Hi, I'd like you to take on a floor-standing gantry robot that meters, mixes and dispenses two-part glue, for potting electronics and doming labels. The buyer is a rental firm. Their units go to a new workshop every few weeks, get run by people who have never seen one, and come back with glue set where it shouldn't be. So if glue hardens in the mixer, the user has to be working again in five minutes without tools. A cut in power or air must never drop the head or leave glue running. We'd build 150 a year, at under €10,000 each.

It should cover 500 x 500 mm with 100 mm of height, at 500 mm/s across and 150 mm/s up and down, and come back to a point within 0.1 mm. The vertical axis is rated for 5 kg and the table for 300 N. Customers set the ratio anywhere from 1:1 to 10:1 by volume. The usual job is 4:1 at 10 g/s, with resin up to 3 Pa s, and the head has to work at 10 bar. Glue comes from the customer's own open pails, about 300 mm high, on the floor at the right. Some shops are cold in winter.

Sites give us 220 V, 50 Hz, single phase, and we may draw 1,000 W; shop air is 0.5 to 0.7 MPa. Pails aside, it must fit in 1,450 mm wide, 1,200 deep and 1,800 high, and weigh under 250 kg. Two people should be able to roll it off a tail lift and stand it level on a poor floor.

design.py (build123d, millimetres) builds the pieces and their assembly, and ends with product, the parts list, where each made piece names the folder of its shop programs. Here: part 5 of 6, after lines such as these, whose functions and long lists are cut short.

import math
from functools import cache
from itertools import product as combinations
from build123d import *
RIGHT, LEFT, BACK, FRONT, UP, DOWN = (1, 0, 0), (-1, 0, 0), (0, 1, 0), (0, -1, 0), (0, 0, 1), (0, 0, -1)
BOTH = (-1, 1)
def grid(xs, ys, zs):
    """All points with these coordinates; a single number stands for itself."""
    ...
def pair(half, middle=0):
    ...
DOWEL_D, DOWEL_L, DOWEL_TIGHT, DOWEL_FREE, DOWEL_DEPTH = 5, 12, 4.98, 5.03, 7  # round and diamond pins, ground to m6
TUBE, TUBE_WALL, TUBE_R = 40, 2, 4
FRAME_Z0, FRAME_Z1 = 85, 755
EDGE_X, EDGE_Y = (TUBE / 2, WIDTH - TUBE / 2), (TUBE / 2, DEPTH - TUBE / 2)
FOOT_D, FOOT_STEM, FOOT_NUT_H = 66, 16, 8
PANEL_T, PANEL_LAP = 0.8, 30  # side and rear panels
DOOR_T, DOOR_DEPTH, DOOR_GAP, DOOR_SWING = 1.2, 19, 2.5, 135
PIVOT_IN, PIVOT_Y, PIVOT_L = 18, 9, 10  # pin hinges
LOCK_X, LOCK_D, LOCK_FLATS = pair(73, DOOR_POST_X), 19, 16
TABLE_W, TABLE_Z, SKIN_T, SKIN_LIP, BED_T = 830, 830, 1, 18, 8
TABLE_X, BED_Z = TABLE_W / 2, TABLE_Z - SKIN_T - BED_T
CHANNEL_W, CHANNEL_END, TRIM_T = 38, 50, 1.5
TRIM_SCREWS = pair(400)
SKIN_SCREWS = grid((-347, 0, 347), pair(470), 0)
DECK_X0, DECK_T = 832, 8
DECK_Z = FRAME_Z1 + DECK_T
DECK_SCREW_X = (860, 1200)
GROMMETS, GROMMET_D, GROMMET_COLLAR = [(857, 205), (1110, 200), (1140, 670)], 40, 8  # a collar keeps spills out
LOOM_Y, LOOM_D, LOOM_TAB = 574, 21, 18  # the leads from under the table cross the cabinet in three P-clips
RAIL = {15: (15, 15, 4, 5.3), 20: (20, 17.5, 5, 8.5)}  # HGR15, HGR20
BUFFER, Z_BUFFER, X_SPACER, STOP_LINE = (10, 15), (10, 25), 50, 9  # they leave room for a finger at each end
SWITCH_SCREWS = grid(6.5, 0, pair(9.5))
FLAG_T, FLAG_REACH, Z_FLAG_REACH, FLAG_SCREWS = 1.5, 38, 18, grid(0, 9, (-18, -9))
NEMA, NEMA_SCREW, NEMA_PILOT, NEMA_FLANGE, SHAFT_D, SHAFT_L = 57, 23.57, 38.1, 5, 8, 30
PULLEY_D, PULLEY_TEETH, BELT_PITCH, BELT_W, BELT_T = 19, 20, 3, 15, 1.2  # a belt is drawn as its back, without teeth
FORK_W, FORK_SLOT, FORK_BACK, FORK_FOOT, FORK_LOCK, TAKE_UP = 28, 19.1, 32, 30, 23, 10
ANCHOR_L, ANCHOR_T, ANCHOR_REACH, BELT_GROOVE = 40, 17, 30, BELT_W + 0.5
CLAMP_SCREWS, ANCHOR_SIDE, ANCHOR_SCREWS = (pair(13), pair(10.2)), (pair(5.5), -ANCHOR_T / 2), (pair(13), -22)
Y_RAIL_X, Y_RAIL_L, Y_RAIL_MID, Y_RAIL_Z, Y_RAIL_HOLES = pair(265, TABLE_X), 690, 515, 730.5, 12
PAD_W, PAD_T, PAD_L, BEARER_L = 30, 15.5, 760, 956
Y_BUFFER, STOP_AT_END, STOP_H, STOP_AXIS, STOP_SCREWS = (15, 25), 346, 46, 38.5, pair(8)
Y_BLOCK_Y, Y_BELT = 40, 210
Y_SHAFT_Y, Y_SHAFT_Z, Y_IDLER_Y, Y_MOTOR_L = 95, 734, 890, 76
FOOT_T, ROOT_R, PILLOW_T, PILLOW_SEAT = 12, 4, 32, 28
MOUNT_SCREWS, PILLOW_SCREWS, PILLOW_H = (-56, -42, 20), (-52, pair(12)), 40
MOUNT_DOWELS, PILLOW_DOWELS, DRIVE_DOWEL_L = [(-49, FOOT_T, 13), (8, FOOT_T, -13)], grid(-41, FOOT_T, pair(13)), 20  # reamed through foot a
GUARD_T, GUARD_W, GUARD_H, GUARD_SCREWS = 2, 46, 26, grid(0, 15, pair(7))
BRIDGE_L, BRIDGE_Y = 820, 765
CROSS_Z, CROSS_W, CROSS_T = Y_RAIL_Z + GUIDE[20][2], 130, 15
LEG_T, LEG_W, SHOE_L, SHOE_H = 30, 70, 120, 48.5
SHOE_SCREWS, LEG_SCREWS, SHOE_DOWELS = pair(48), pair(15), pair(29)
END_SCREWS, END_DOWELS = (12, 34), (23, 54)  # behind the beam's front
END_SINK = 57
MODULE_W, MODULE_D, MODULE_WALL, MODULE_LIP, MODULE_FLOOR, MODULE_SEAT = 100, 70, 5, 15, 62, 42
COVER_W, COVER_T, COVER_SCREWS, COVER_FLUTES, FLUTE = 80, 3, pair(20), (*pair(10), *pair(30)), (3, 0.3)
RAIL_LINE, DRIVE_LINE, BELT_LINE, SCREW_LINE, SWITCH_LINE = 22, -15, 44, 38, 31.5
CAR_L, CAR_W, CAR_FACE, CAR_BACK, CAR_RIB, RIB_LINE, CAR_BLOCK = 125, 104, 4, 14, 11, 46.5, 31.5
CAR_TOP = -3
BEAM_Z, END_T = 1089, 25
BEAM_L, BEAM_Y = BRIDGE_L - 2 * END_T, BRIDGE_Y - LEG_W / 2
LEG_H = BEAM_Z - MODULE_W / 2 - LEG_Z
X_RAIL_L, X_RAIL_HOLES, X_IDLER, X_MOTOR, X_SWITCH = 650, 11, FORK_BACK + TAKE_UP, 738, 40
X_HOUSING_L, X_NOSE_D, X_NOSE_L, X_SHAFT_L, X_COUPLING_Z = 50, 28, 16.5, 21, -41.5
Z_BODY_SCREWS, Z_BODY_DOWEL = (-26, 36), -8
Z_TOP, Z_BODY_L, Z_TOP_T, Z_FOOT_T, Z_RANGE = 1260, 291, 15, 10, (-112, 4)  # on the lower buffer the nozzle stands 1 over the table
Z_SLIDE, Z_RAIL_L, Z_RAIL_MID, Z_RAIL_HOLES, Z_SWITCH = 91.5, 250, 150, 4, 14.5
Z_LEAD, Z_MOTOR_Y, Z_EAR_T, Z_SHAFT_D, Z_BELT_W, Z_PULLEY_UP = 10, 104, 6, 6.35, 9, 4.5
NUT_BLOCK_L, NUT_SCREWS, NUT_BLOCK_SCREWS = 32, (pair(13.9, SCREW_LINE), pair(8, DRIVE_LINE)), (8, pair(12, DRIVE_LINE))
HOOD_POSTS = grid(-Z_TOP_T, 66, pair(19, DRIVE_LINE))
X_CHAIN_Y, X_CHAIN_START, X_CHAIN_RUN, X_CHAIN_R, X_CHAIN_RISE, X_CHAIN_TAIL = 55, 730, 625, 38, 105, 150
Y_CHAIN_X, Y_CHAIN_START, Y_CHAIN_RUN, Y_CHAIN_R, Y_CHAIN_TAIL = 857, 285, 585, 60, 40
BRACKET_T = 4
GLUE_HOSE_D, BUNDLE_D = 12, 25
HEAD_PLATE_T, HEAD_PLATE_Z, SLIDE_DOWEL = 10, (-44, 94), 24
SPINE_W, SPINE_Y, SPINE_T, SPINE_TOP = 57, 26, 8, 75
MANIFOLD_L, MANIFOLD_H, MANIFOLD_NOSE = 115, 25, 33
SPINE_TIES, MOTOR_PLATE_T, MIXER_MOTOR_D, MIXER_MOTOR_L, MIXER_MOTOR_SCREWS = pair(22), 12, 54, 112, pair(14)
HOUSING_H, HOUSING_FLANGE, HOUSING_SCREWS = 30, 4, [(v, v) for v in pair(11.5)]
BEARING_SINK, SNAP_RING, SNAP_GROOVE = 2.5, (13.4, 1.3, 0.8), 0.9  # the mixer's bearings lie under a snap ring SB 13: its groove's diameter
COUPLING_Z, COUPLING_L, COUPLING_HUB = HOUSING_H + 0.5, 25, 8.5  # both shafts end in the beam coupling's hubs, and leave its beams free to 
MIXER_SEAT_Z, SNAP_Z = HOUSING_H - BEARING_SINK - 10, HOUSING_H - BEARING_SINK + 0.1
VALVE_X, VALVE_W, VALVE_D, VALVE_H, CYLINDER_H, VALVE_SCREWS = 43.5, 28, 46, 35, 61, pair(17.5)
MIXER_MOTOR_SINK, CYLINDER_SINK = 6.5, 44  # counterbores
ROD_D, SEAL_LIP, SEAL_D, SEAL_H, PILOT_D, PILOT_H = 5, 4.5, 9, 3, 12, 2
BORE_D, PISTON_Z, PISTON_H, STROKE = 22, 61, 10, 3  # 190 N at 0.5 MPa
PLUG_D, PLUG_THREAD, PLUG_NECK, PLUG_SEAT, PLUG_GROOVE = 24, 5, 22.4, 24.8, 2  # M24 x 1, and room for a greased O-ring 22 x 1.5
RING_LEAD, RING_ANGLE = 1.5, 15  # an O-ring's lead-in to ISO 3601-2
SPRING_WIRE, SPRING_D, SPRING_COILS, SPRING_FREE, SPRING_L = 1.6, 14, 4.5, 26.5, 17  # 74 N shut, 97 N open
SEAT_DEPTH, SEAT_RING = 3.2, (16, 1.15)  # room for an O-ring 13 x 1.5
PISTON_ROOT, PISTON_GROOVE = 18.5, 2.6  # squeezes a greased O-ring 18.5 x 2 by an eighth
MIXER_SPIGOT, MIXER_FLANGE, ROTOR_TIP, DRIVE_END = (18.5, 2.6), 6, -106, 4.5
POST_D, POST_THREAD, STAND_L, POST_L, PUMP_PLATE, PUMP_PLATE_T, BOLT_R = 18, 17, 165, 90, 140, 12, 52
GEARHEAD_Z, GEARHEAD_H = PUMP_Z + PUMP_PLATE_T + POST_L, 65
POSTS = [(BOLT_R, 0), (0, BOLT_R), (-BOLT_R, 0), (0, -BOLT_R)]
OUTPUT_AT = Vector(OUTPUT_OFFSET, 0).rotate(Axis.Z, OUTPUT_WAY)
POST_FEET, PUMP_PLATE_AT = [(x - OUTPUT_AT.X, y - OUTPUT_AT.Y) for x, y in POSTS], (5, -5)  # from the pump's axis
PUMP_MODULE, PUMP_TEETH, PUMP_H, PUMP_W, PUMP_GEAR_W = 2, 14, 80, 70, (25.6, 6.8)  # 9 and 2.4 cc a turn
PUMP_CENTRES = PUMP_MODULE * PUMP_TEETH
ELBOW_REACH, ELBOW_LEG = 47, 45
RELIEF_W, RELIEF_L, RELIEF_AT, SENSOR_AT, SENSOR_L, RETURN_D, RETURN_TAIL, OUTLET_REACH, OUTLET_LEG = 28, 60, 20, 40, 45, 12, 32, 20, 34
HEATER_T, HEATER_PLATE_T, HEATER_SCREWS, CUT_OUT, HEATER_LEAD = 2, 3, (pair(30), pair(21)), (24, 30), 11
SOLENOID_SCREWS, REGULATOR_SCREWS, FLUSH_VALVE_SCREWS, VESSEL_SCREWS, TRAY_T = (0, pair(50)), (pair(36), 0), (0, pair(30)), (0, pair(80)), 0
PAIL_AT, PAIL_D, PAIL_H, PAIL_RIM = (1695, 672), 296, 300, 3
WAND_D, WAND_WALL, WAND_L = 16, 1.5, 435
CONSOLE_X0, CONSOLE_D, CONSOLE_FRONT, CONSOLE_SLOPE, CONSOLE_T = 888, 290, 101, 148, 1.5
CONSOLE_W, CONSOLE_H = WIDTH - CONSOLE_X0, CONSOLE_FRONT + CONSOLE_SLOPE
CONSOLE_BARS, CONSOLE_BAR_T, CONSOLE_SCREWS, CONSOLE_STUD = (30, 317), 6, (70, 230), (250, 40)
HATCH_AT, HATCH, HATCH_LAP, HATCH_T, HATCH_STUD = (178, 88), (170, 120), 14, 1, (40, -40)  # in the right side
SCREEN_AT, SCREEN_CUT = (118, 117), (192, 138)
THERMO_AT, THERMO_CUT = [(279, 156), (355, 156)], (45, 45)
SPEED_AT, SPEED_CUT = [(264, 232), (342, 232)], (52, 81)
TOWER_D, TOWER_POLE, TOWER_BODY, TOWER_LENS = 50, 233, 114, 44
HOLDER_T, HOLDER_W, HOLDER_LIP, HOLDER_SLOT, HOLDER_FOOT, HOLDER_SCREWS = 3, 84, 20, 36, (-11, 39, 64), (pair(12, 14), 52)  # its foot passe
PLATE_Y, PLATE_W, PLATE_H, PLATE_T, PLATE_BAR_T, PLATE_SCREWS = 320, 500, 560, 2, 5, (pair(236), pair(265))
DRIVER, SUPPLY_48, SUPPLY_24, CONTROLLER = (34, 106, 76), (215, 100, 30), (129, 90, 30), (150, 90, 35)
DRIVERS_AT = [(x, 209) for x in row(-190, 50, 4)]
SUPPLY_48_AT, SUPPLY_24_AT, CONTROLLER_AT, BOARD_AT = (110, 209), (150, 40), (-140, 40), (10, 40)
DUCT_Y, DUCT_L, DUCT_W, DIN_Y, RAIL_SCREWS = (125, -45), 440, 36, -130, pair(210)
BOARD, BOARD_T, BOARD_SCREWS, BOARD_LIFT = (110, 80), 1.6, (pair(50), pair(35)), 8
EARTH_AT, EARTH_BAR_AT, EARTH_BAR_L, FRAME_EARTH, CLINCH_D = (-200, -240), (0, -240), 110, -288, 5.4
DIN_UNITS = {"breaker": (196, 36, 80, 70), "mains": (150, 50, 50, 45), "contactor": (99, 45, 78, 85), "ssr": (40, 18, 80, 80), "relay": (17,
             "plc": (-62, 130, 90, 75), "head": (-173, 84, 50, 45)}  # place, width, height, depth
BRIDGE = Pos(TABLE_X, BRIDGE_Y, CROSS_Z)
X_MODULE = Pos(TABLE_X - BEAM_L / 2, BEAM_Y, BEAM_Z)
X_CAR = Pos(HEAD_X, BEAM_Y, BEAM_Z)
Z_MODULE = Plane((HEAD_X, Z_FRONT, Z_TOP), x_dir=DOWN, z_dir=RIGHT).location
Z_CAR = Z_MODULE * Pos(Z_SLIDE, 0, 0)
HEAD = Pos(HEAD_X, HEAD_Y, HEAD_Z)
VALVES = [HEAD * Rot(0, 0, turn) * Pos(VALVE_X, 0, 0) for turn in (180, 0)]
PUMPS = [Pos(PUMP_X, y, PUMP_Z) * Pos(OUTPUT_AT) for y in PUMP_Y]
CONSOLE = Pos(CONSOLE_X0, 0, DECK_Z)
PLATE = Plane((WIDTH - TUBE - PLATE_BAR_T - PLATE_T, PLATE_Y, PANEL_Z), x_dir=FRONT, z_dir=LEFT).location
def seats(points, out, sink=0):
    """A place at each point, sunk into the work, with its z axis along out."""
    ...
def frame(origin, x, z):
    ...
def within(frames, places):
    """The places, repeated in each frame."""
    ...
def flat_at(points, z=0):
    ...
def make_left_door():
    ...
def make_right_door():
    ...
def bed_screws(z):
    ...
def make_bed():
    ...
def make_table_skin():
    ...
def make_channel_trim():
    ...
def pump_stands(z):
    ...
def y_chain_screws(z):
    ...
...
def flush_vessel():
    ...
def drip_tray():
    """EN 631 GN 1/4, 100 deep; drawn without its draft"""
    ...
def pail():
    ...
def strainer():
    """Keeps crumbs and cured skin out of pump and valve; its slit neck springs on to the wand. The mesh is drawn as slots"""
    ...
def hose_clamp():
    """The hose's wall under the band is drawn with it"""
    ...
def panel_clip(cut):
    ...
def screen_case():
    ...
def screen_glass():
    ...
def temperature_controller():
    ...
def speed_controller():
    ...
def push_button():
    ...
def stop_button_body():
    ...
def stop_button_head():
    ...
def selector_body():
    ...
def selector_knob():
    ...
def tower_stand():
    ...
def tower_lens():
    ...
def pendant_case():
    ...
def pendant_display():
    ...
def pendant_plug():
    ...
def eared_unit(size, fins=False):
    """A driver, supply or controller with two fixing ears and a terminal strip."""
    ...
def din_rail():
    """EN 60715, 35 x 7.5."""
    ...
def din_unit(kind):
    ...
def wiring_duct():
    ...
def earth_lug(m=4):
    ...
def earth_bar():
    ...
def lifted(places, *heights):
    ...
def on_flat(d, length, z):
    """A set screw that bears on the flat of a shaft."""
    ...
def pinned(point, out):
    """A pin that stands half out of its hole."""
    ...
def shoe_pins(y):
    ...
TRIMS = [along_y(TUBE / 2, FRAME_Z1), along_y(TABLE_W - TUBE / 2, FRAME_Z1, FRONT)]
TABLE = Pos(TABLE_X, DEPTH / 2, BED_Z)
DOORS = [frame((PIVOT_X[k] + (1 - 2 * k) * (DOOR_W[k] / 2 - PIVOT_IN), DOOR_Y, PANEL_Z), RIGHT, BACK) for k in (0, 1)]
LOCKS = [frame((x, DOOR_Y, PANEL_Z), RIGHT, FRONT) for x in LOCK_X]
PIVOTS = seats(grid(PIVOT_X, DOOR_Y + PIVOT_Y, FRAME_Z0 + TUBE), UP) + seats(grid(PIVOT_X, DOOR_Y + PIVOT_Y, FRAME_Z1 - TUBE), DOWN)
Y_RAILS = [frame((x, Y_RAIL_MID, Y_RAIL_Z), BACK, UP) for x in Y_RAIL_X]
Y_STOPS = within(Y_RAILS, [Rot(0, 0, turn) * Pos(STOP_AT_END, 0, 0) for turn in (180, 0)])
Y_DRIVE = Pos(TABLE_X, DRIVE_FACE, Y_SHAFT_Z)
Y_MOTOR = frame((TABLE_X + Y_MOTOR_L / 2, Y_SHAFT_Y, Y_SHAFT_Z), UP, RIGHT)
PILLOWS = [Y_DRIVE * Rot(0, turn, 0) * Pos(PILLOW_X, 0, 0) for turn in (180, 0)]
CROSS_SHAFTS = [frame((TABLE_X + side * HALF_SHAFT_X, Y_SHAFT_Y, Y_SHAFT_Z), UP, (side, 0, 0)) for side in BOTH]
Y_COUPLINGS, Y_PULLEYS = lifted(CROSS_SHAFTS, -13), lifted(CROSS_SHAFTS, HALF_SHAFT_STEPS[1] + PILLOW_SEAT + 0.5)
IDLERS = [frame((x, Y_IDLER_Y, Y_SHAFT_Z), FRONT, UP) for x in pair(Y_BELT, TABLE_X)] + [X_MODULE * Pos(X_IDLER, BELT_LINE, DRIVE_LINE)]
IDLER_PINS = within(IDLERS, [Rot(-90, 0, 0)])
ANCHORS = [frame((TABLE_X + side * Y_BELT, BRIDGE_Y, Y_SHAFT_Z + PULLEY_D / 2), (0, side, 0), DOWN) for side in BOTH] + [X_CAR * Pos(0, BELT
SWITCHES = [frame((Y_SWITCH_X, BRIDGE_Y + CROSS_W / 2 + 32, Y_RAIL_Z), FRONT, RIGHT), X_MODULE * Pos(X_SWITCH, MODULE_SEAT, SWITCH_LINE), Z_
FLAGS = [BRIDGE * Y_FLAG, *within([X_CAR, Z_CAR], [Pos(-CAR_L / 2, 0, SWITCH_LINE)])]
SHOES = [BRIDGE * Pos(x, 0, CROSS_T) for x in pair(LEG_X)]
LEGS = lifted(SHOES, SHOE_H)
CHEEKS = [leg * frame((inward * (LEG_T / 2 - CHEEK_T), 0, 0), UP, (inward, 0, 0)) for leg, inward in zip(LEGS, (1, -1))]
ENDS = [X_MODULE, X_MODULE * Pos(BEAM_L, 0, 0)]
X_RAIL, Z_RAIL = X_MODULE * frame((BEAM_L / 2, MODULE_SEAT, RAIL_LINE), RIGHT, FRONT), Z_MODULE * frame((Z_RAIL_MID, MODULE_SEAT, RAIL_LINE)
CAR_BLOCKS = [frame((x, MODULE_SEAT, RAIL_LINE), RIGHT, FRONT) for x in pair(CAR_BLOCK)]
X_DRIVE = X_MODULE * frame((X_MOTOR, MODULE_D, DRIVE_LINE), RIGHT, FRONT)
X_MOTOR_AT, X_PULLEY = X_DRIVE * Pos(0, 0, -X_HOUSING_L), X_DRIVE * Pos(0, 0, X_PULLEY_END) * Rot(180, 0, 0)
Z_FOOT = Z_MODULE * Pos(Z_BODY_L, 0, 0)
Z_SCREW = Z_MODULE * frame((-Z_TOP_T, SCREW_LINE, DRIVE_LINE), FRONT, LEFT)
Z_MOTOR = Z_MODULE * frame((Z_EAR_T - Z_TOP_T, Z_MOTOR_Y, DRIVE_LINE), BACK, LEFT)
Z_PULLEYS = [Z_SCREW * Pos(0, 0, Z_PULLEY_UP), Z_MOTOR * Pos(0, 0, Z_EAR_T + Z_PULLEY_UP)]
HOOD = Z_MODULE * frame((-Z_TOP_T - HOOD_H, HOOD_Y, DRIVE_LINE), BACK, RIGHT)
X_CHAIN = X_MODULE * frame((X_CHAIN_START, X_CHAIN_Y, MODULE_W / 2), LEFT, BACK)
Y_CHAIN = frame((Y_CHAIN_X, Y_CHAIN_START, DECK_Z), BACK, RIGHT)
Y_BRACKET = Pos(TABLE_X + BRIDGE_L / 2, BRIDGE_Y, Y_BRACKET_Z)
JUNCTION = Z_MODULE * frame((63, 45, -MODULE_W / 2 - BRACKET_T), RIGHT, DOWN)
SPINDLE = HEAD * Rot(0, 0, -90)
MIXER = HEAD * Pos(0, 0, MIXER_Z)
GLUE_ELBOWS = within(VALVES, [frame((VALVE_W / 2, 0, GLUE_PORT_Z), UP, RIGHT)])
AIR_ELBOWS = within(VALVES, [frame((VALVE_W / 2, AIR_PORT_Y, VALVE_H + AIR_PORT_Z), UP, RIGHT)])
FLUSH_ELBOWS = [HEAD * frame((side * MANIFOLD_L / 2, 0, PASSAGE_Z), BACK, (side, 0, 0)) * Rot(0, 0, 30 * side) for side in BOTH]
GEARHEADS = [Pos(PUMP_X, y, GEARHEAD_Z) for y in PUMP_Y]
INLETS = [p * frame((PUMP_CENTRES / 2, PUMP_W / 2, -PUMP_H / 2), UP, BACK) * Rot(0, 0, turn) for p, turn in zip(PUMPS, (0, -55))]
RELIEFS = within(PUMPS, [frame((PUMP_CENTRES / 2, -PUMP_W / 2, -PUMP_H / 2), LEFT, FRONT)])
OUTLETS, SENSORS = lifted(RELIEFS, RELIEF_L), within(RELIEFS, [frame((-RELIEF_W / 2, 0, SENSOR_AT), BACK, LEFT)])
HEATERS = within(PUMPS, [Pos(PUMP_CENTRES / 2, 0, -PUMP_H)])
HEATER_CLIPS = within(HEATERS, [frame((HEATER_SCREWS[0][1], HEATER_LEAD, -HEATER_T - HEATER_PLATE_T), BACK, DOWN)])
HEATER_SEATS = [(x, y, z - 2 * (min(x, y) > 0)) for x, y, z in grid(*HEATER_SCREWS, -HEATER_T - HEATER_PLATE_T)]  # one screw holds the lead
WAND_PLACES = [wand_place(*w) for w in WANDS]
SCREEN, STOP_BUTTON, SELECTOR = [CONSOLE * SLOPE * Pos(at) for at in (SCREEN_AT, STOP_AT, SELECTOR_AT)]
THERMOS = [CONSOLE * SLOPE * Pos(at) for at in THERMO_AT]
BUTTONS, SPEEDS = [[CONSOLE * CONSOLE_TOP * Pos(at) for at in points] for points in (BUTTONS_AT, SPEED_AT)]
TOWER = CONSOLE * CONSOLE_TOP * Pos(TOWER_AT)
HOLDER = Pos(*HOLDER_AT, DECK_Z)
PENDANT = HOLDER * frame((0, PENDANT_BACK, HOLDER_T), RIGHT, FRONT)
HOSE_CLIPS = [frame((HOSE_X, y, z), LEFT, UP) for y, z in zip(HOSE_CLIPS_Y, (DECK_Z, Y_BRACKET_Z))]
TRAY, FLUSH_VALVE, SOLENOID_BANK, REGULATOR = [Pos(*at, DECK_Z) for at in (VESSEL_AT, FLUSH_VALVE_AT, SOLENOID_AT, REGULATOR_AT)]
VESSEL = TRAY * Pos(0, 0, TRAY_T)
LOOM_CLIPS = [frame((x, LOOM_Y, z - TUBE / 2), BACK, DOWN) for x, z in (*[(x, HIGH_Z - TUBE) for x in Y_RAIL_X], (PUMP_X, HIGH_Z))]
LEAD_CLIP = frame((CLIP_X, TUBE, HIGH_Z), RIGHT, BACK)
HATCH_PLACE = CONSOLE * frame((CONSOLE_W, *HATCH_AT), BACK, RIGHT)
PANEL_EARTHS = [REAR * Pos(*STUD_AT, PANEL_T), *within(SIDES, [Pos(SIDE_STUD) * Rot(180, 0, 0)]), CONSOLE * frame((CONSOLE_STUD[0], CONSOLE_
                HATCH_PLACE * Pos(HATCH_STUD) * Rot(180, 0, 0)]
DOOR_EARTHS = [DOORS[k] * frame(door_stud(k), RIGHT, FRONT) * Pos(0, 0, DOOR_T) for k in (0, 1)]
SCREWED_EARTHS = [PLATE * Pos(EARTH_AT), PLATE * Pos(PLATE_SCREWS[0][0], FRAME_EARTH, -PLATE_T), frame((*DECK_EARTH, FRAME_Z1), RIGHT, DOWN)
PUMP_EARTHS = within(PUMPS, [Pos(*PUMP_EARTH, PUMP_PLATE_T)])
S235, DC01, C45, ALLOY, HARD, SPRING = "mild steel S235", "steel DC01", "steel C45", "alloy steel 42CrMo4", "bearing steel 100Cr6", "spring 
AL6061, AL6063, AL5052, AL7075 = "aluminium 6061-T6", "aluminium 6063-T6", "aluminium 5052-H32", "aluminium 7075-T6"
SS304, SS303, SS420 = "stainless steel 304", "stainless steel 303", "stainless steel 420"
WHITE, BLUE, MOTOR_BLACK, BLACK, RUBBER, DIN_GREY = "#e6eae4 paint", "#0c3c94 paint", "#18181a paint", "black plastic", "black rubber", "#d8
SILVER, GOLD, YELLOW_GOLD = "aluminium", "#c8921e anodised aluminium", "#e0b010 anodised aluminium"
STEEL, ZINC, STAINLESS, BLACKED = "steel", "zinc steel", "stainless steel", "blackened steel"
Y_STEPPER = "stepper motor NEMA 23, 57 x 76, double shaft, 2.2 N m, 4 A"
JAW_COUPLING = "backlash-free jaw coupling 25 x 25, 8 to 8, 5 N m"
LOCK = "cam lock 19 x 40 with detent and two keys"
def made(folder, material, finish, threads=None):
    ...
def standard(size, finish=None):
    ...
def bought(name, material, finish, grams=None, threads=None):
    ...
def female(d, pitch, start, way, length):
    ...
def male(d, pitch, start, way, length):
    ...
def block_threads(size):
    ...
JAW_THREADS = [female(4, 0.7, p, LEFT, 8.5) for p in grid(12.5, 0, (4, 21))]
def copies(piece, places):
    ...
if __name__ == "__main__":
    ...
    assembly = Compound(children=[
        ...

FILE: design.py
        *copies(button_screw(4, 10), [p * Rot(180, 0, 0) * Pos(0, 0, t) for p, t in zip(PANEL_EARTHS, (PANEL_T, PANEL_T, PANEL_T, CONSOLE_T, HATCH_T))]),  # Earth stud
        *copies(clinch_stud(), lifted(DOOR_EARTHS, -DOOR_T)),  # Door stud
        *copies(earth_lug(), PANEL_EARTHS + DOOR_EARTHS),  # Panel earth lug
        *copies(lock_nut(), lifted(PANEL_EARTHS + DOOR_EARTHS, 1)),  # Earth nut
        DOORS[0] * make_left_door(),  # Left door-1
        DOORS[1] * make_right_door(),  # Right door-1
        *copies(ring(6.2, 12, DOOR_GAP), PIVOTS[:2]),  # Hinge washer
        *copies(shoulder_screw(), lifted(PIVOTS, PIVOT_L)),  # Hinge pin
        *copies(lock_barrel(), LOCKS),  # Lock barrel
        *copies(lock_plug(), LOCKS),  # Lock plug
        *copies(nut(LOCK_D, 24, 4), lifted(LOCKS, -DOOR_T - 4)),  # Lock nut
        *copies(lock_cam(), [p * Pos(0, 0, -TUBE - 2.6) * Rot(0, 0, turn) for p, turn in zip(LOCKS, (0, 180))]),  # Lock cam
        *copies(ring(4.3, 9, 0.8), lifted(LOCKS, -TUBE - 3.4)),  # Cam washer
        *copies(button_screw(4, 8), within(LOCKS, seats([(0, 0, -TUBE - 3.4)], DOWN))),  # Cam screw
        # Table and deck
        TABLE * make_bed(),  # Bed-1
        *copies(countersunk_screw(5, 16), within(TABLE, seats(bed_screws(BED_T), UP))),  # Bed screw
        TABLE * Pos(0, 0, BED_T) * make_table_skin(),  # Table skin-1
        *copies(button_screw(4, 8), within(TABLE * Pos(0, 0, BED_T + SKIN_T), seats(SKIN_SCREWS, UP))),  # Skin screw
        *copies(make_channel_trim(), TRIMS),  # Channel trim
        *copies(tapping_screw(), within(TRIMS, seats(grid(TRIM_SCREWS, 0, TRIM_T), UP))),  # Trim screw
        Pos(0, 0, FRAME_Z1) * make_deck(),  # Deck-1
        *copies(countersunk_screw(5, 16), seats(grid(DECK_SCREW_X, EDGE_Y, DECK_Z), UP)),  # Deck screw
        Pos(*GROMMETS[0], DECK_Z) * grommet(GROMMET_D - 10),  # Chain grommet-1
        *copies(grommet(GROMMET_D), [Pos(*at, DECK_Z) for at in GROMMETS[1:]]),  # Grommet
        LEAD_CLIP * cable_clip(),  # Lead clip-1
        *copies(tapping_screw(), within(LEAD_CLIP, seats([(10, 0, 2)], UP))),  # Clip screw
        *copies(cable_clip(LOOM_D, LOOM_TAB), LOOM_CLIPS),  # Loom clip
        *copies(tapping_screw(), within(LOOM_CLIPS, seats([(LOOM_TAB, 0, 2)], UP))),  # Loom screw
        # Y axis
        *copies(profile_rail(20, Y_RAIL_L, Y_RAIL_HOLES), Y_RAILS),  # Y rail
        *copies(cap_screw(5, 20), within(Y_RAILS, seats(grid(rail_holes(Y_RAIL_HOLES), 0, RAIL[20][1]), UP, RAIL[20][3]))),  # Y rail screw
        *copies(guide_block(20), [frame((x, BRIDGE_Y + side * Y_BLOCK_Y, Y_RAIL_Z), (0, side, 0), UP) for x in Y_RAIL_X for side in BOTH]),  # Y guide block
        *copies(make_stop_block(), Y_STOPS),  # Stop block
        *copies(cap_screw(6, 55), within(Y_STOPS, seats(grid(PAD_W / 2, STOP_SCREWS, STOP_H), UP))),  # Stop screw
        *copies(buffer(*Y_BUFFER), within(Y_STOPS, seats([(0, 0, STOP_AXIS)], LEFT))),  # Y buffer
        Y_DRIVE * make_y_motor_mount(),  # Y motor mount-1
        *copies(cap_screw(6, 16), within(Y_DRIVE, seats(grid(MOUNT_SCREWS, FOOT_T, 0), BACK, 4))),  # Mount screw
        Y_MOTOR * stepper_case(Y_MOTOR_L),  # Y motor-1
        Y_MOTOR * stepper_rotor(Y_MOTOR_L, rear=SHAFT_L),  # Y motor rotor-1
        *copies(cap_screw(4, 12), within(Y_MOTOR, seats(flat_at(nema_screws(), -NEMA_FLANGE), DOWN))),  # Y motor screw
        *copies(shaft_coupling(), Y_COUPLINGS),  # Y coupling
        *copies(set_screw(4, 5), within(Y_COUPLINGS, on_flat(SHAFT_D, 5, 4) + on_flat(SHAFT_D, 5, 21))),  # Y coupling screw
        *copies(make_pillow_block(), PILLOWS),  # Pillow block
        *copies(cap_screw(6, 20), within(PILLOWS, seats(pillow_screws(FOOT_T), BACK))),  # Pillow screw
        *copies(dowel(DRIVE_DOWEL_L), within(Y_DRIVE, seats(MOUNT_DOWELS, FRONT)) + within(PILLOWS, seats(PILLOW_DOWELS, FRONT))),  # Drive dowel
        *copies(inner_ring(608), lifted(CROSS_SHAFTS, HALF_SHAFT_STEPS[1], HALF_SHAFT_STEPS[1] + PILLOW_SEAT - 7)),  # Y bearing inner
        *copies(outer_ring(608), lifted(CROSS_SHAFTS, HALF_SHAFT_STEPS[1], HALF_SHAFT_STEPS[1] + PILLOW_SEAT - 7)),  # Y bearing outer
        *copies(ring(8.1, 11, PILLOW_SEAT - 14), lifted(CROSS_SHAFTS, HALF_SHAFT_STEPS[1] + 7)),  # Bearing sleeve
        *copies(make_pulley_guard(), PILLOWS),  # Pulley guard
        *copies(button_screw(4, 8), within(PILLOWS, seats(GUARD_SCREWS, RIGHT, -GUARD_T))),  # Guard screw
        *copies(make_cross_shaft(), CROSS_SHAFTS),  # Cross shaft
        *copies(ring(8.05, 11, 0.5), lifted(Y_PULLEYS, -0.5)),  # Y shim
        *copies(pulley(SHAFT_D, BELT_W, 7, 4), Y_PULLEYS),  # Y pulley
        *copies(set_screw(4, 5), within(Y_PULLEYS, on_flat(SHAFT_D, 5, 3.5))),  # Y pulley screw
        *copies(belt(Y_IDLER_Y - Y_SHAFT_Y, BELT_W), [frame((x, Y_SHAFT_Y, Y_SHAFT_Z), BACK, RIGHT) for x in pair(Y_BELT, TABLE_X)]),  # Y belt
        # Idlers, belt anchors and home switches of all axes
        *copies(make_idler_fork(), IDLERS),  # Idler fork
        *copies(make_idler_pin(), IDLER_PINS),  # Idler pin
        *copies(inner_ring(626), lifted(IDLER_PINS, -9, -3, 3)),  # Idler bearing inner
        *copies(outer_ring(626), lifted(IDLER_PINS, -9, -3, 3)),  # Idler bearing outer
        *copies(ring(6.05, 9, 0.5), lifted(IDLER_PINS, -9.5, 9)),  # Idler shim
        *copies(e_clip(), lifted(IDLER_PINS, -CLIP_AT - 0.75, CLIP_AT + 0.05)),  # Idler clip
        *copies(cap_screw(5, 12), within(IDLERS[:2], seats([(-FORK_LOCK, 0, -FORK_FOOT - 4)], DOWN)) + within(IDLERS[2], seats([(-FORK_LOCK, 0, -FORK_FOOT - MODULE_WALL)], DOWN))),  # Fork lock screw
        *copies(cap_screw(5, 30), within(IDLERS[:2], seats([(-FORK_BACK - TAKE_UP - 4, 0, 0)], LEFT))),  # Y tension screw
        *copies(cap_screw(5, 40), within(X_MODULE, seats([(-END_T, BELT_LINE, DRIVE_LINE)], LEFT, 5.5))),  # X tension screw
        *copies(make_belt_anchor(), ANCHORS),  # Belt anchor
        *copies(clamp_plate(), ANCHORS),  # Belt clamp
        *copies(cap_screw(3, 16), within(ANCHORS, seats(grid(*CLAMP_SCREWS, -ANCHOR_T), DOWN, 5.5))),  # Clamp screw
        *copies(home_switch(), SWITCHES),  # Home switch
        *copies(cap_screw(3, 10), within(SWITCHES, seats(SWITCH_SCREWS, FRONT, -3))),  # Switch screw
        *copies(make_home_flag(), FLAGS[:2]),  # Home flag
        FLAGS[2] * make_z_flag(),  # Z flag-1
        *copies(button_screw(3, 6), within(FLAGS, seats(FLAG_SCREWS, LEFT, -FLAG_T))),  # Flag screw
        # Bridge and X axis
        BRIDGE * make_cross_plate(),  # Cross plate-1
        *copies(cap_screw(5, 12), within(BRIDGE, seats(y_block_screws(CROSS_T), UP, 8.5))),  # Cross plate screw
        *copies(cap_screw(5, 30), within(ANCHORS[:2], seats(grid(*ANCHOR_SCREWS, 0), UP))),  # Anchor screw
        *copies(make_upright_shoe(), [SHOES[0], SHOES[1] * Rot(0, 0, 180)]),  # Upright shoe
        *copies(cap_screw(8, 40), within(SHOES, seats(grid(0, SHOE_SCREWS, SHOE_H), UP, 21.5))),  # Shoe screw
        *copies(cap_screw(8, 40), within(SHOES, seats(grid(0, LEG_SCREWS, 0), DOWN, 22.5))),  # Upright screw
        *copies(dowel(), within(SHOES, shoe_pins(SHOE_DOWELS[0]))),  # Shoe dowel
        *copies(diamond_pin(), within(SHOES, shoe_pins(SHOE_DOWELS[1]))),  # Shoe pin
        LEGS[0] * make_left_upright(),  # Left upright-1
        LEGS[1] * make_right_upright(),  # Right upright-1
        *copies(make_upright_cheek(), CHEEKS),  # Upright cheek
        *copies(countersunk_screw(5, 16), within(CHEEKS, seats(cheek_screws(), UP))),  # Cheek screw
        *copies(dowel(), within(LEGS, [pinned((0, END_DOWELS[0] - LEG_W / 2, LEG_H), UP)])),  # Upright dowel
        *copies(diamond_pin(), within(LEGS, [pinned((0, END_DOWELS[1] - LEG_W / 2, LEG_H), UP)])),  # Upright pin
        X_MODULE * make_beam(),  # Beam-1
        ENDS[0] * make_left_end_block(),  # Left end block-1
        ENDS[1] * make_right_end_block(),  # Right end block-1
        *copies(cap_screw(5, 30), within(X_MODULE, seats(ports(-END_T), LEFT, 5.5) + seats(ports(BEAM_L + END_T), RIGHT, 5.5))),  # Beam screw
        *copies(cap_screw(6, 55), within(LEGS, seats(grid(0, [y - LEG_W / 2 for y in END_SCREWS], LEG_H + MODULE_W), UP, END_SINK))),  # End block screw
        X_RAIL * profile_rail(15, X_RAIL_L, X_RAIL_HOLES),  # X rail-1
        *copies(cap_screw(4, 16), within(X_RAIL, seats(grid(rail_holes(X_RAIL_HOLES), 0, RAIL[15][1]), UP, RAIL[15][3]))),  # X rail screw
        X_DRIVE * make_x_drive_housing(),  # X drive housing-1
        *copies(inner_ring(608), lifted(X_DRIVE, X_COLLAR, X_NOSE_L - 7)),  # X bearing inner
        *copies(outer_ring(608), lifted(X_DRIVE, X_COLLAR, X_NOSE_L - 7)),  # X bearing outer

        X_DRIVE * Pos(0, 0, X_COLLAR + 7) * ring(8.1, 11, PILLOW_SEAT - 14),  # X bearing sleeve-1
        X_DRIVE * make_x_drive_shaft(),  # X drive shaft-1
        X_DRIVE * Pos(0, 0, X_NOSE_L) * ring(8.05, 11, 0.5),  # X shim-1
        X_DRIVE * Pos(0, 0, X_COUPLING_Z) * shaft_coupling(),  # X coupling-1
        *copies(set_screw(4, 5), within(X_DRIVE, [on_flat(SHAFT_D, 5, z)[0] for z in X_COUPLING_SCREWS])),  # X coupling screw
        X_MOTOR_AT * stepper_case(76),  # X motor-1
        X_MOTOR_AT * stepper_rotor(76, out=X_SHAFT_L),  # X motor rotor-1
        *copies(cap_screw(4, 60), within(X_MOTOR_AT, seats(flat_at(nema_screws(), -NEMA_FLANGE), DOWN))),  # X motor screw
        X_PULLEY * pulley(SHAFT_D, BELT_W, 7, 4),  # X pulley-1
        *copies(set_screw(4, 5), within(X_PULLEY, on_flat(SHAFT_D, 5, 3.5))),  # X pulley screw
        IDLER_PINS[2] * belt(X_MOTOR - X_IDLER, BELT_W),  # X belt-1
        X_MODULE * make_beam_cover(),  # Beam cover-1
        *copies(button_screw(4, 10), within(X_MODULE, seats(grid(X_COVER_SCREWS, 0, COVER_SCREWS), FRONT))),  # Beam cover screw
        Y_BRACKET * make_y_chain_bracket(),  # Y chain bracket-1
        *copies(cable_clip(BUNDLE_D, LOOM_TAB), HOSE_CLIPS),  # Hose clip
        *copies(button_screw(4, 8), within(HOSE_CLIPS, seats([(LOOM_TAB, 0, 2)], UP))),  # Hose clip screw
        *copies(button_screw(4, 10), within(LEGS[1], seats(Y_BRACKET_SCREWS, RIGHT, -BRACKET_T))),  # Y bracket screw
        Y_CHAIN * cable_chain(Y_CHAIN_RUN, Y_CHAIN_R, 2 * Y_CHAIN_R, Y_CHAIN_TAIL),  # Y cable chain-1
        *copies(button_screw(4, 8), seats(y_chain_screws(DECK_Z + 2), UP) + within(Y_BRACKET, seats(y_bracket_holes(2), UP))),  # Y chain screw
        X_CHAIN * cable_chain(X_CHAIN_RUN, X_CHAIN_R, X_CHAIN_RISE, X_CHAIN_TAIL),  # X cable chain-1
        *copies(button_screw(4, 8), within(X_MODULE, seats(x_chain_screws(MODULE_W / 2 + 2), UP)) + within(X_BRACKET, seats(x_bracket_holes(2), UP))),  # X chain screw
        # Carriage and Z axis
        *copies(guide_block(15), within(X_CAR, CAR_BLOCKS)),  # X guide block
        X_CAR * make_x_carriage(),  # X carriage-1
        *copies(stop_spacer(X_SPACER), within(X_CAR, stop_seats(*BOTH))),  # X stop spacer
        *copies(buffer(*BUFFER), lifted(within(X_CAR, stop_seats(*BOTH)), X_SPACER)),  # X buffer
        *copies(cap_screw(4, 10), within(X_CAR, seats(car_screws(CAR_FACE) + x_anchor_screws(CAR_FACE), FRONT, 4.5))),  # Carriage screw
        X_CAR * pinned((Z_BODY_DOWEL, CAR_TOP, -RIB_LINE), FRONT) * dowel(),  # Carriage dowel-1
        X_CAR * pinned((Z_BODY_DOWEL, CAR_TOP, RIB_LINE), FRONT) * diamond_pin(),  # Carriage pin-1
        Z_MODULE * make_z_body(),  # Z body-1
        *copies(dowel(), within(Z_MODULE, seats(z_dowels(0) + z_dowels(Z_BODY_L), RIGHT, DOWEL_L / 2))),  # Z dowel
        *copies(button_screw(5, 20), within(Z_MODULE, seats(grid(Z_RIBS, MODULE_FLOOR, Z_BODY_SCREWS[0]) + grid(Z_RIBS, 65, Z_BODY_SCREWS[1]), FRONT))),  # Z body screw
        Z_RAIL * profile_rail(15, Z_RAIL_L, Z_RAIL_HOLES),  # Z rail-1
        *copies(cap_screw(4, 16), within(Z_RAIL, seats(grid(rail_holes(Z_RAIL_HOLES), 0, RAIL[15][1]), UP, RAIL[15][3]))),  # Z rail screw
        Z_FOOT * make_z_foot_plate(),  # Z foot plate-1
        *copies(buffer(*Z_BUFFER), within(Z_FOOT, seats([FOOT_BUFFER_AT], LEFT))),  # Z foot buffer
        *copies(cap_screw(5, 16), within(Z_FOOT, seats(ports(Z_FOOT_T), RIGHT, 5.5))),  # Z foot screw
        Z_MODULE * make_z_top_plate(),  # Z top plate-1
        *copies(cap_screw(5, 20), within(Z_MODULE, seats(ports(-Z_TOP_T), LEFT, 5.5))),  # Z top screw
        Z_SCREW * ball_screw(),  # Ball screw-1
        Z_CAR * frame((-NUT_BLOCK_L / 2, SCREW_LINE, DRIVE_LINE), BACK, LEFT) * ball_nut(),  # Ball nut-1
        *copies(inner_ring(698), lifted(Z_SCREW, -12, -6)),  # Fixed bearing inner
        *copies(outer_ring(698), lifted(Z_SCREW, -12, -6)),  # Fixed bearing outer
        *copies(inner_ring(626), lifted(Z_SCREW, -Z_TOP_T - Z_BODY_L - 6)),  # Floating bearing inner
        *copies(outer_ring(626), lifted(Z_SCREW, -Z_TOP_T - Z_BODY_L - 6)),  # Floating bearing outer
        Z_SCREW * Pos(0, 0, -Z_TOP_T - Z_BODY_L - 6.85) * circlip(),  # Screw circlip-1
        *copies(ring(4.3, 12, 1), within(Z_MODULE, seats(keeper_screws(), LEFT))),  # Keeper washer
        *copies(button_screw(4, 8), within(Z_MODULE, seats(keeper_screws(), LEFT, -1))),  # Keeper screw
        Z_SCREW * ring(8.05, 11, 0.5),  # Z shim-1
        Z_SCREW * Pos(0, 0, 0.5) * nut(8, 13, 4),  # Z lock nut-1
        *copies(pulley(Z_SHAFT_D, Z_BELT_W, 6, 3), Z_PULLEYS),  # Z pulley
        *copies(set_screw(3, 5), within(Z_PULLEYS, on_flat(Z_SHAFT_D, 5, 3))),  # Z pulley screw
        Z_PULLEYS[0] * Pos(0, 0, 12) * Rot(0, 0, 180) * belt(Z_MOTOR_Y - SCREW_LINE, Z_BELT_W),  # Z belt-1
        Z_MOTOR * stepper_case(56, Z_SHAFT_D, 38),  # Z motor-1
        Z_MOTOR * stepper_rotor(56, Z_SHAFT_D, 28),  # Z motor rotor-1
        *copies(button_screw(4, 18), within(Z_MOTOR, seats(flat_at(nema_screws(), Z_EAR_T), UP))),  # Z motor screw
        *copies(lock_nut(), within(Z_MOTOR, seats(flat_at(nema_screws(), -NEMA_FLANGE), DOWN))),  # Z motor nut
        *copies(hood_post(), within(Z_MODULE, seats(HOOD_POSTS, LEFT))),  # Hood post
        HOOD * make_belt_hood(),  # Belt hood-1
        *copies(button_screw(3, 6), within(HOOD, seats(hood_screws(0), DOWN))),  # Hood screw
        Z_MODULE * make_z_cover(),  # Z cover-1
        *copies(button_screw(4, 10), within(Z_MODULE, seats(grid(Z_COVER_SCREWS, 0, COVER_SCREWS), FRONT))),  # Z cover screw
        X_BRACKET * make_x_chain_bracket(),  # X chain bracket-1
        JUNCTION * junction_box(),  # Junction box-1
        *copies(button_screw(4, 10), within(JUNCTION, seats(grid(pair(24), 0, 2), UP))),  # Box screw
        # Slide and mixing head
        *copies(guide_block(15), within(Z_CAR, CAR_BLOCKS)),  # Z guide block
        Z_CAR * make_nut_block(),  # Nut block-1
        *copies(cap_screw(4, 16), within(Z_CAR, seats(grid(-NUT_BLOCK_L / 2 - 8, *NUT_SCREWS), LEFT))),  # Ball nut screw
        Z_CAR * make_z_slide(),  # Z slide-1
        *copies(buffer(*Z_BUFFER), within(Z_CAR, stop_seats(-1))),  # Z buffer
        *copies(cap_screw(4, 10), within(Z_CAR, seats(car_screws(CAR_FACE), FRONT, 4.5))),  # Slide screw
        *copies(cap_screw(5, 12), within(Z_CAR, seats(nut_block_screws(CAR_FACE), FRONT, 5.5))),  # Nut block screw
        Z_CAR * pinned((SLIDE_DOWEL, CAR_TOP, -RIB_LINE), FRONT) * dowel(),  # Slide dowel-1
        Z_CAR * pinned((SLIDE_DOWEL, CAR_TOP, RIB_LINE), FRONT) * diamond_pin(),  # Slide pin-1
        HEAD * make_head_plate(),  # Head plate-1
        *copies(button_screw(5, 20), within(HEAD, seats(head_plate_screws(HEAD_PLATE_Y), FRONT))),  # Head plate screw
        HEAD * make_head_spine(),  # Head spine-1
        *copies(cap_screw(5, 16), within(HEAD, seats(spine_screws(SPINE_Y), FRONT))),  # Spine screw
        *copies(cap_screw(4, 12), within(HEAD, seats(spine_ties(HEAD_PLATE_Y), BACK, 4.5))),  # Spine tie
        HEAD * make_manifold(),  # Manifold-1
        *copies(elbow(6, 5, 10, 9, 18, 9, 3), FLUSH_ELBOWS),  # Flush elbow
        MIXER * ring(SEAL_LIP, SEAL_D, SEAL_H),  # Shaft seal-1
        HEAD * make_mixer_housing(),  # Mixer housing-1
        *copies(cap_screw(3, 10), within(HEAD, seats(flat_at(HOUSING_SCREWS, HOUSING_FLANGE), UP))),  # Housing screw
        *copies(inner_ring(686), lifted(HEAD, MIXER_SEAT_Z, MIXER_SEAT_Z + 5)),  # Mixer bearing inner
        *copies(outer_ring(686), lifted(HEAD, MIXER_SEAT_Z, MIXER_SEAT_Z + 5)),  # Mixer bearing outer
        HEAD * Pos(0, 0, SNAP_Z) * snap_ring(),  # Mixer snap ring-1
        SPINDLE * make_mixer_shaft(),  # Mixer shaft-1
        HEAD * Pos(0, 0, HOUSING_H - BEARING_SINK) * ring(6.05, 8, BEARING_SINK + 0.5),  # Mixer shim-1
        SPINDLE * Pos(0, 0, COUPLING_Z) * beam_coupling(6, SHAFT_D),  # Mixer coupling-1
        *copies(set_screw(4, 5), within(SPINDLE, on_flat(6, 5, HOUSING_H + 4.5) + on_flat(SHAFT_D, 5, HOUSING_H + 21.5))),  # Mixer coupling screw
        HEAD * make_mixer_motor_plate(),  # Mixer motor plate-1
        HEAD * Pos(0, 0, SPINE_TOP) * mixer_motor_case(),  # Mixer motor-1
        SPINDLE * Pos(0, 0, SPINE_TOP) * mixer_motor_rotor(),  # Mixer motor rotor-1
        *copies(cap_screw(4, 12), within(HEAD, seats(grid(MIXER_MOTOR_SCREWS, MIXER_MOTOR_SCREWS, MOTOR_PLATE_Z), DOWN, MIXER_MOTOR_SINK))),  # Mixer motor screw
        MIXER * mixer_tube(),  # Mixer tube-1
        MIXER * Rot(0, 0, -90) * mixer_rotor(),  # Mixer rotor-1
        MIXER * Pos(0, 0, -MIXER_SPIGOT[1] / 2) * o_ring(MIXER_SPIGOT[0], 2),  # Mixer seal-1
        MIXER * Pos(0, 0, -MIXER_FLANGE) * make_mixer_nut(),  # Mixer nut-1
        *copies(make_valve_seat(), VALVES),  # Valve seat
        *copies(o_ring(13, 1.5), lifted(VALVES, -SEAT_RING[1] / 2)),  # Seat seal
        *copies(make_valve_body(), VALVES),  # Valve body
        *copies(cap_screw(4, 25), within(VALVES, seats(grid(0, VALVE_SCREWS, -MANIFOLD_H), DOWN, 8))),  # Valve screw
        *copies(ring(SEAL_LIP, SEAL_D, SEAL_H), lifted(VALVES, VALVE_H - PILOT_H - SEAL_H, VALVE_H + PILOT_H)),  # Rod seal
        *copies(make_gland_ring(), lifted(VALVES, VALVE_H)),  # Gland ring
        *copies(make_valve_cylinder(), lifted(VALVES, VALVE_H)),  # Valve cylinder
        *copies(cap_screw(4, 25), within(VALVES, seats(grid(0, VALVE_SCREWS, VALVE_H + CYLINDER_H), UP, CYLINDER_SINK))),  # Cylinder screw
        *copies(make_valve_rod(), VALVES),  # Valve rod
        *copies(make_valve_piston(), lifted(VALVES, PISTON_Z)),  # Valve piston
        *copies(o_ring(PISTON_ROOT, 2), lifted(VALVES, PISTON_Z + PISTON_H / 2)),  # Piston seal
        *copies(make_valve_spring(), lifted(VALVES, PISTON_Z - SPRING_L)),  # Valve spring
        *copies(make_cylinder_plug(), lifted(VALVES, VALVE_H + CYLINDER_H)),  # Cylinder plug
        *copies(o_ring(22, 1.5), lifted(VALVES, VALVE_H + CYLINDER_H - RING_LEAD - PLUG_GROOVE / 2)),  # Plug seal
        *copies(elbow(10, 6, 17, 17, 28, GLUE_HOSE_D + 3, 6.5), GLUE_ELBOWS),  # Glue elbow
        *copies(elbow(5, 4, 8, 7, 18, 8, 2.5), AIR_ELBOWS),  # Air elbow
        # Pumps, air and pail
        *copies(make_pump_stand(), within(PUMPS, seats(pump_stands(-STAND_L), UP))),  # Pump stand
        *copies(cap_screw(6, 20), within(PUMPS, seats(pump_stands(-STAND_L - DECK_T), DOWN))),  # Stand screw
        *copies(make_pump_plate(), PUMPS),  # Pump plate
        *copies(cap_screw(6, 25), within(PUMPS, seats(pump_stands(PUMP_PLATE_T), UP))),  # Pump plate screw
        *copies(make_motor_post(), within(PUMPS, seats(flat_at(POST_FEET, PUMP_PLATE_T), UP))),  # Motor post
        *copies(cap_screw(6, 20), within(PUMPS, seats(flat_at(POST_FEET), DOWN, 6.5))),  # Post screw
        PUMPS[0] * pump_body(PUMP_GEAR_W[0]),  # Resin pump-1
        PUMPS[0] * pump_gear(PUMP_GEAR_W[0], True),  # Resin drive gear-1
        PUMPS[0] * Pos(PUMP_CENTRES, 0, 0) * pump_gear(PUMP_GEAR_W[0], False),  # Resin idler gear-1
        PUMPS[1] * pump_body(PUMP_GEAR_W[1]),  # Hardener pump-1
        PUMPS[1] * pump_gear(PUMP_GEAR_W[1], True),  # Hardener drive gear-1
        PUMPS[1] * Pos(PUMP_CENTRES, 0, 0) * pump_gear(PUMP_GEAR_W[1], False),  # Hardener idler gear-1
        *copies(earth_lug(6), PUMP_EARTHS),  # Pump earth lug
        *copies(cap_screw(6, 20), within(PUMPS, seats(pump_screws(), UP))),  # Pump screw
        *copies(jaw_coupling(), lifted(PUMPS, 30)),  # Pump coupling
        *copies(set_screw(6, 10), within(PUMPS, on_flat(16, 10, 41))),  # Pump coupling screw
        *copies(gearmotor_case(), GEARHEADS),  # Gearmotor
        *copies(gearmotor_shaft(), within(GEARHEADS, [Pos(OUTPUT_AT)])),  # Gearmotor shaft
        *copies(ring(6.4, 12, 1.6), within(GEARHEADS, seats(flat_at(POSTS, GEARHEAD_H), UP))),  # Gearmotor washer
        *copies(cap_screw(6, 80), within(GEARHEADS, seats(flat_at(POSTS, GEARHEAD_H + 1.6), UP))),  # Gearmotor screw
        *copies(elbow(20.96, 12, 27, ELBOW_REACH, ELBOW_LEG, 20, 12, RETURN_TAIL), INLETS),  # Inlet elbow
        *copies(relief_valve(), RELIEFS),  # Relief valve
        *copies(pressure_sensor(), SENSORS),  # Pressure sensor
        *copies(elbow(13.16, 10, 19, OUTLET_REACH, OUTLET_LEG, GLUE_HOSE_D + 3, 8), OUTLETS),  # Outlet elbow
        *copies(heater_pad(), HEATERS),  # Pump heater
        *copies(make_heater_plate(), lifted(HEATERS, -HEATER_T)),  # Heater plate
        *copies(cable_clip(), HEATER_CLIPS),  # Heater clip
        *copies(button_screw(4, 12), within(HEATERS, seats(HEATER_SEATS, DOWN))),  # Heater screw
        SOLENOID_BANK * solenoid_bank(),  # Solenoid bank-1
        *copies(cap_screw(4, 25), within(SOLENOID_BANK, seats(grid(*SOLENOID_SCREWS, 16), UP))),  # Solenoid screw
        REGULATOR * air_regulator(),  # Air regulator-1
        *copies(button_screw(4, 10), within(REGULATOR, seats(grid(*REGULATOR_SCREWS, 3), UP))),  # Regulator screw
        FLUSH_VALVE * flush_valve(),  # Flush valve-1
        *copies(button_screw(4, 10), within(FLUSH_VALVE, seats(grid(*FLUSH_VALVE_SCREWS, 3), UP))),  # Flush valve screw
        TRAY * drip_tray(),  # Drip tray-1
        *copies(ring(4.1, 12, 1.5), within(TRAY, seats(grid(*VESSEL_SCREWS, TRAY_T), UP))),  # Tray washer
        VESSEL * flush_vessel(),  # Flush vessel-1
        *copies(button_screw(4, 12), within(VESSEL, seats(grid(*VESSEL_SCREWS, 3), UP))),  # Vessel screw
        Pos(*PAIL_AT, 0) * pail(),  # Pail-1
        *copies(make_wand(), WAND_PLACES),  # Wand
        *copies(strainer(), WAND_PLACES),  # Strainer
        *copies(hose_clamp(), lifted(WAND_PLACES, WAND_L - 14)),  # Hose clamp
        # Console
        CONSOLE * make_console_shell(),  # Console shell-1
        CONSOLE * frame((0, 0, 0), BACK, RIGHT) * make_console_side(),  # Console side-1
        CONSOLE * frame((CONSOLE_W - CONSOLE_T, 0, 0), BACK, RIGHT) * make_hatch_side(),  # Hatch side-1
        HATCH_PLACE * make_hatch(),  # Hatch-1
        *copies(tapping_screw(), within(HATCH_PLACE, seats(hatch_screws(HATCH_T), UP))),  # Hatch screw
        *copies(make_console_bar(), within(CONSOLE, [Pos(x, 0, 0) for x in CONSOLE_BARS])),  # Console bar
        *copies(cap_screw(6, 16), seats(console_screws(FRAME_Z1), DOWN)),  # Console screw
        SCREEN * screen_case(),  # Touch screen-1
        SCREEN * screen_glass(),  # Screen glass-1
        SCREEN * panel_clip(SCREEN_CUT),  # Screen clip-1
        *copies(temperature_controller(), THERMOS),  # Temperature controller
        *copies(panel_clip(THERMO_CUT), THERMOS),  # Controller clip
        *copies(speed_controller(), SPEEDS),  # Speed controller
        *copies(panel_clip(SPEED_CUT), SPEEDS),  # Speed clip
        STOP_BUTTON * stop_button_body(),  # Stop button-1
        STOP_BUTTON * stop_button_head(),  # Stop button head-1
        SELECTOR * selector_body(),  # Selector-1
        SELECTOR * Rot(0, 0, 45) * selector_knob(),  # Selector knob-1
        *copies(push_button(), BUTTONS),  # Push button
        *copies(nut(22, 27, 4), lifted([STOP_BUTTON, SELECTOR, *BUTTONS], -CONSOLE_T - 4)),  # Ring nut
        TOWER * tower_stand(),  # Signal tower-1
        TOWER * Pos(0, 0, TOWER_POLE + TOWER_BODY) * tower_lens(),  # Green lens-1
        TOWER * Pos(0, 0, TOWER_POLE + TOWER_BODY + TOWER_LENS) * tower_lens(),  # Amber lens-1
        TOWER * Pos(0, 0, TOWER_POLE + TOWER_BODY + 2 * TOWER_LENS) * tower_lens(),  # Top lens-1
        *copies(button_screw(4, 12), within(CONSOLE, seats(tower_screws(CONSOLE_H + 4), UP))),  # Tower screw
        *copies(lock_nut(), within(CONSOLE, seats(tower_screws(CONSOLE_H - CONSOLE_T), DOWN))),  # Tower nut
        HOLDER * make_pendant_holder(),  # Pendant holder-1
        *copies(button_screw(4, 10), within(HOLDER, seats(grid(*HOLDER_SCREWS, HOLDER_T), UP))),  # Holder screw
        PENDANT * pendant_case(),  # Pendant-1
        PENDANT * pendant_display(),  # Pendant display-1
        PENDANT * pendant_plug(),  # Pendant plug-1
        # Electrical plate
        PLATE * make_electrical_plate(),  # Electrical plate-1
        *copies(clinch_nut(), within(PLATE, seats(clinch_nuts(-PLATE_T), DOWN))),  # Clinch nut
        *copies(button_screw(5, 10), within(PLATE, seats(grid(*PLATE_SCREWS, 0), UP))),  # Plate screw
        *copies(eared_unit(DRIVER, True), within(PLATE, [Pos(at) for at in DRIVERS_AT[:3]])),  # Stepper driver
        PLATE * Pos(DRIVERS_AT[3]) * eared_unit(DRIVER, True),  # Mixer driver-1
        PLATE * Pos(SUPPLY_48_AT) * eared_unit(SUPPLY_48),  # Drive supply-1
        PLATE * Pos(SUPPLY_24_AT) * eared_unit(SUPPLY_24),  # Control supply-1
        PLATE * Pos(CONTROLLER_AT) * eared_unit(CONTROLLER),  # Path controller-1
        *copies(button_screw(4, 6), within(PLATE, seats(unit_screws(2) + earth_bar_screws(2), UP))),  # Unit screw
        *copies(wiring_duct(), within(PLATE, [Pos(0, y, 0) for y in DUCT_Y])),  # Wiring duct
        PLATE * Pos(0, DIN_Y, 0) * din_rail(),  # DIN rail-1
        *copies(button_screw(4, 6), within(PLATE, seats(grid(RAIL_SCREWS, DUCT_Y, 2) + grid(RAIL_SCREWS, DIN_Y, 1), UP))),  # Duct screw
        PLATE * Pos(DIN_UNITS["breaker"][0], DIN_Y, 0) * din_unit("breaker"),  # Breaker-1
        PLATE * Pos(DIN_UNITS["contactor"][0], DIN_Y, 0) * din_unit("contactor"),  # Contactor-1
        PLATE * Pos(DIN_UNITS["relay"][0], DIN_Y, 0) * din_unit("relay"),  # Safety relay-1
        PLATE * Pos(DIN_UNITS["plc"][0], DIN_Y, 0) * din_unit("plc"),  # PLC-1
        PLATE * Pos(DIN_UNITS["mains"][0], DIN_Y, 0) * din_unit("mains"),  # Mains terminals-1
        PLATE * Pos(DIN_UNITS["head"][0], DIN_Y, 0) * din_unit("head"),  # Terminal strip-1
        *copies(din_unit("ssr"), within(PLATE, [Pos(DIN_UNITS["ssr"][0] + x, DIN_Y, 0) for x in (0, 20)])),  # Heater relay
        PLATE * Pos(EARTH_BAR_AT) * earth_bar(),  # Earth bar-1
        *copies(earth_lug(), SCREWED_EARTHS),  # Earth lug
        *copies(button_screw(4, 6), lifted(SCREWED_EARTHS, 1)),  # Earth screw
        *copies(ring(3, 4.2, BOARD_LIFT + PLATE_T), within(PLATE, seats(board_screws(-PLATE_T), UP))),  # Standoff
        PLATE * Pos(*BOARD_AT, BOARD_LIFT) * make_interface_board(),  # Interface board-1

        *copies(button_screw(3, 6), within(PLATE, seats(board_screws(BOARD_LIFT + BOARD_T), UP))),  # Board screw
    ])

    product = {
        "name": "Three-axis gantry robot for dispensing two-part glue",
        "yearly": 150,
        "pieces": {
            # Frame
            "Front sill": made("front_sill", S235, WHITE),
            "Rear sill": made("rear_sill", S235, WHITE),
            "Front header": made("front_header", S235, WHITE),
            "Rear header": made("rear_header", S235, WHITE),
            "Tall post": made("tall_post", S235, WHITE),
            "Post": made("post", S235, WHITE),
            "Door post": made("door_post", S235, WHITE),
            "Side rail": made("side_rail", S235, WHITE),
            "Channel rail": made("channel_rail", S235, WHITE),
            "Floor rail": made("floor_rail", S235, WHITE),
            "Cross rail": made("cross_rail", S235, WHITE),
            "Table stub": made("table_stub", S235, WHITE),
            "Table rail": made("table_rail", S235, WHITE),
            "Bearer": made("bearer", S235, WHITE),
            "Rail pad": made("rail_pad", S235, WHITE),
            "Switch lug": made("switch_lug", S235, WHITE),
            "Drive pad": made("drive_pad", S235, WHITE),
            "Idler shelf": made("idler_shelf", S235, WHITE),
            "Corner plate": made("corner_plate", S235, WHITE),
            "Floor sheet": made("floor_sheet", DC01, WHITE),
            "Door stop": made("door_stop", S235, WHITE),
            "Plate bar": made("plate_bar", S235, WHITE),
            "Weld nut": bought("weld nut M16, plain", S235, WHITE, threads=[female(16, 2, (0, 0, 0), UP, FOOT_NUT_H)]),
            "Foot nut": standard("ISO4035 M16"),
            "Foot": bought("levelling foot 66 x M16", S235, ZINC, 260, [male(16, 2, (0, 0, 110), DOWN, 74)]),
            "Caster fork": bought("swivel caster 50 with brake", S235, ZINC, 200),
            "Caster wheel": bought("swivel caster 50 with brake", "PA6", "white plastic"),
            "Caster screw": standard("ISO7380 M6x10"),
            "Bed nut": bought("rivet nut M5, flush head", S235, ZINC, threads=[female(5, 0.8, (0, 0, 0), UP, 12)]),
            "Deck nut": bought("rivet nut M5, flush head", S235, ZINC, threads=[female(5, 0.8, (0, 0, 0), UP, 12)]),
            "Hinge nut": bought("rivet nut M5, flush head", S235, ZINC, threads=[female(5, 0.8, (0, 0, 0), UP, 12)]),
            # Panels and doors
            "Side panel": made("side_panel", DC01, BLUE),
            "Rear panel": made("rear_panel", DC01, BLUE),
            "Side panel screw": standard("TAPPING 4.2x9.5"),
            "Rear panel screw": standard("TAPPING 4.2x9.5"),
            "Fan": bought("fan 120 x 25, 24 V 4 W", "PBT-GF30", BLACK, 160),
            "Fan screw": standard("ISO7380 M4x35"),
            "Fan nut": standard("ISO10511 M4"),
            "Mains inlet": bought("snap-in mains inlet IEC 60320 C20, 250 V 16 A", "PA6", BLACK),
            "Earth stud": standard("ISO7380 M4x10"),
            "Door stud": standard("STUD M4x10"),
            "Panel earth lug": bought("ring terminal M4, 2.5 mm2", "copper", "copper"),
            "Earth nut": standard("ISO10511 M4"),
            "Left door": made("left_door", DC01, BLUE),
            "Right door": made("right_door", DC01, BLUE),
            "Hinge washer": bought("nylon spacer 6.2 x 12 x 2.5", "PA6", "white plastic"),
            "Hinge pin": bought("shoulder screw ISO 7379 6 x 10, M5, thread lock", ALLOY, STEEL, threads=[male(5, 0.8, (0, 0, -PIVOT_L), DOWN, 9.5)]),
            "Lock barrel": bought(LOCK, "zinc", "chrome", threads=[male(LOCK_D, 1, (0, 0, 0), DOWN, TUBE - 0.5)]),
            "Lock plug": bought(LOCK, "zinc", "chrome", threads=[female(4, 0.7, (0, 0, -TUBE - 2.5), UP, 10)]),
            "Lock nut": bought("nut M19 x 1 of the cam lock", S235, ZINC, threads=[female(LOCK_D, 1, (0, 0, 0), UP, 4)]),
            "Lock cam": bought("straight cam 65 of the cam lock", S235, ZINC),
            "Cam washer": standard("ISO7089 M4"),
            "Cam screw": standard("ISO7380 M4x8, thread lock"),
            # Table and deck
            "Bed": made("bed", AL5052, SILVER),
            "Bed screw": standard("ISO10642 M5x16"),
            "Table skin": made("table_skin", SS304, STAINLESS),
            "Skin screw": standard("ISO7380 M4x8"),
            "Channel trim": made("channel_trim", SS304, STAINLESS),
            "Trim screw": standard("TAPPING 4.2x9.5"),
            "Deck": made("deck", AL5052, WHITE),
            "Deck screw": standard("ISO10642 M5x16"),
            "Chain grommet": bought("snap bushing 30 with a raised collar", "rubber EPDM", RUBBER),
            "Grommet": bought("snap bushing 40 with a raised collar", "rubber EPDM", RUBBER),
            "Lead clip": bought("cable clip for a lead of 5", "PA6", BLACK),
            "Clip screw": standard("TAPPING 4.2x9.5"),
            "Loom clip": bought("P-clip 21", "PA6", BLACK),
            "Loom screw": standard("TAPPING 4.2x9.5"),
            # Y axis
            "Y rail": bought("profile rail HGR20 x 690", HARD, STEEL),
            "Y rail screw": standard("ISO4762 M5x20"),
            "Y guide block": bought("guide block HGH20CA for profile rail 20", HARD, STEEL, 300, block_threads(20)),
            "Stop block": made("stop_block", AL6061, SILVER),
            "Stop screw": standard("ISO4762 M6x55"),
            "Y buffer": bought("polyurethane buffer 15 x 25 on an M4 stud", "TPU", RUBBER, 8, [male(4, 0.7, (0, 0, 0), DOWN, 8)]),
            "Y motor mount": made("y_motor_mount", AL6061, GOLD),
            "Mount screw": standard("ISO4762 M6x16"),
            "Y motor": bought(Y_STEPPER, S235, MOTOR_BLACK, 900),
            "Y motor rotor": bought(Y_STEPPER, C45, STEEL, 300),
            "Y motor screw": standard("ISO4762 M4x12"),
            "Y coupling": bought(JAW_COUPLING, AL7075, SILVER, threads=JAW_THREADS),
            "Y coupling screw": standard("ISO4026 M4x5, thread lock"),
            "Pillow block": made("pillow_block", AL6061, SILVER),
            "Pillow screw": standard("ISO4762 M6x20"),
            "Drive dowel": standard("ISO2338 5x20"),
            "Y bearing inner": standard("BEARING 608"),
            "Y bearing outer": standard("BEARING 608"),
            "Bearing sleeve": bought("spacer sleeve 8.1 x 11 x 14", S235, ZINC),
            "Pulley guard": made("pulley_guard", DC01, MOTOR_BLACK),
            "Guard screw": standard("ISO7380 M4x8, thread lock"),
            "Cross shaft": made("cross_shaft", C45, "blackened steel"),
            "Y shim": bought("shim ring DIN 988 8 x 11 x 0.5", SPRING, STEEL),
            "Y pulley": bought("toothed pulley HTD 3M, 20 teeth, 15 wide, bore 8", AL6061, SILVER, threads=[female(4, 0.7, (9, 0, 3.5), LEFT, 5)]),
            "Y pulley screw": standard("ISO4026 M4x5, thread lock"),
            "Y belt": bought("toothed belt HTD 3M, 3 mm pitch, 15 wide, steel cords, by the metre", "TPU", RUBBER),
            # Idlers, belt anchors and home switches of all axes
            "Idler fork": made("idler_fork", AL6061, SILVER),
            "Idler pin": made("idler_pin", SS303, STAINLESS),
            "Idler bearing inner": standard("BEARING 626"),
            "Idler bearing outer": standard("BEARING 626"),
            "Idler shim": bought("shim ring DIN 988 6 x 9 x 0.5", SPRING, STEEL),
            "Idler clip": standard("DIN6799 5"),
            "Fork lock screw": standard("ISO4762 M5x12"),
            "Y tension screw": standard("ISO4762 M5x30"),
            "X tension screw": standard("ISO4762 M5x40"),
            "Belt anchor": made("belt_anchor", AL6061, SILVER),
            "Belt clamp": bought("toothed clamp plate for 3M-15 belt", AL6061, SILVER, threads=[female(3, 0.5, p, UP, 5) for p in grid(*CLAMP_SCREWS, 0)]),
            "Clamp screw": standard("ISO4762 M3x16"),
            "Home switch": bought("photoelectric fork home switch, 24 V NPN", "PBT-GF30", BLACK),
            "Switch screw": standard("ISO4762 M3x10"),
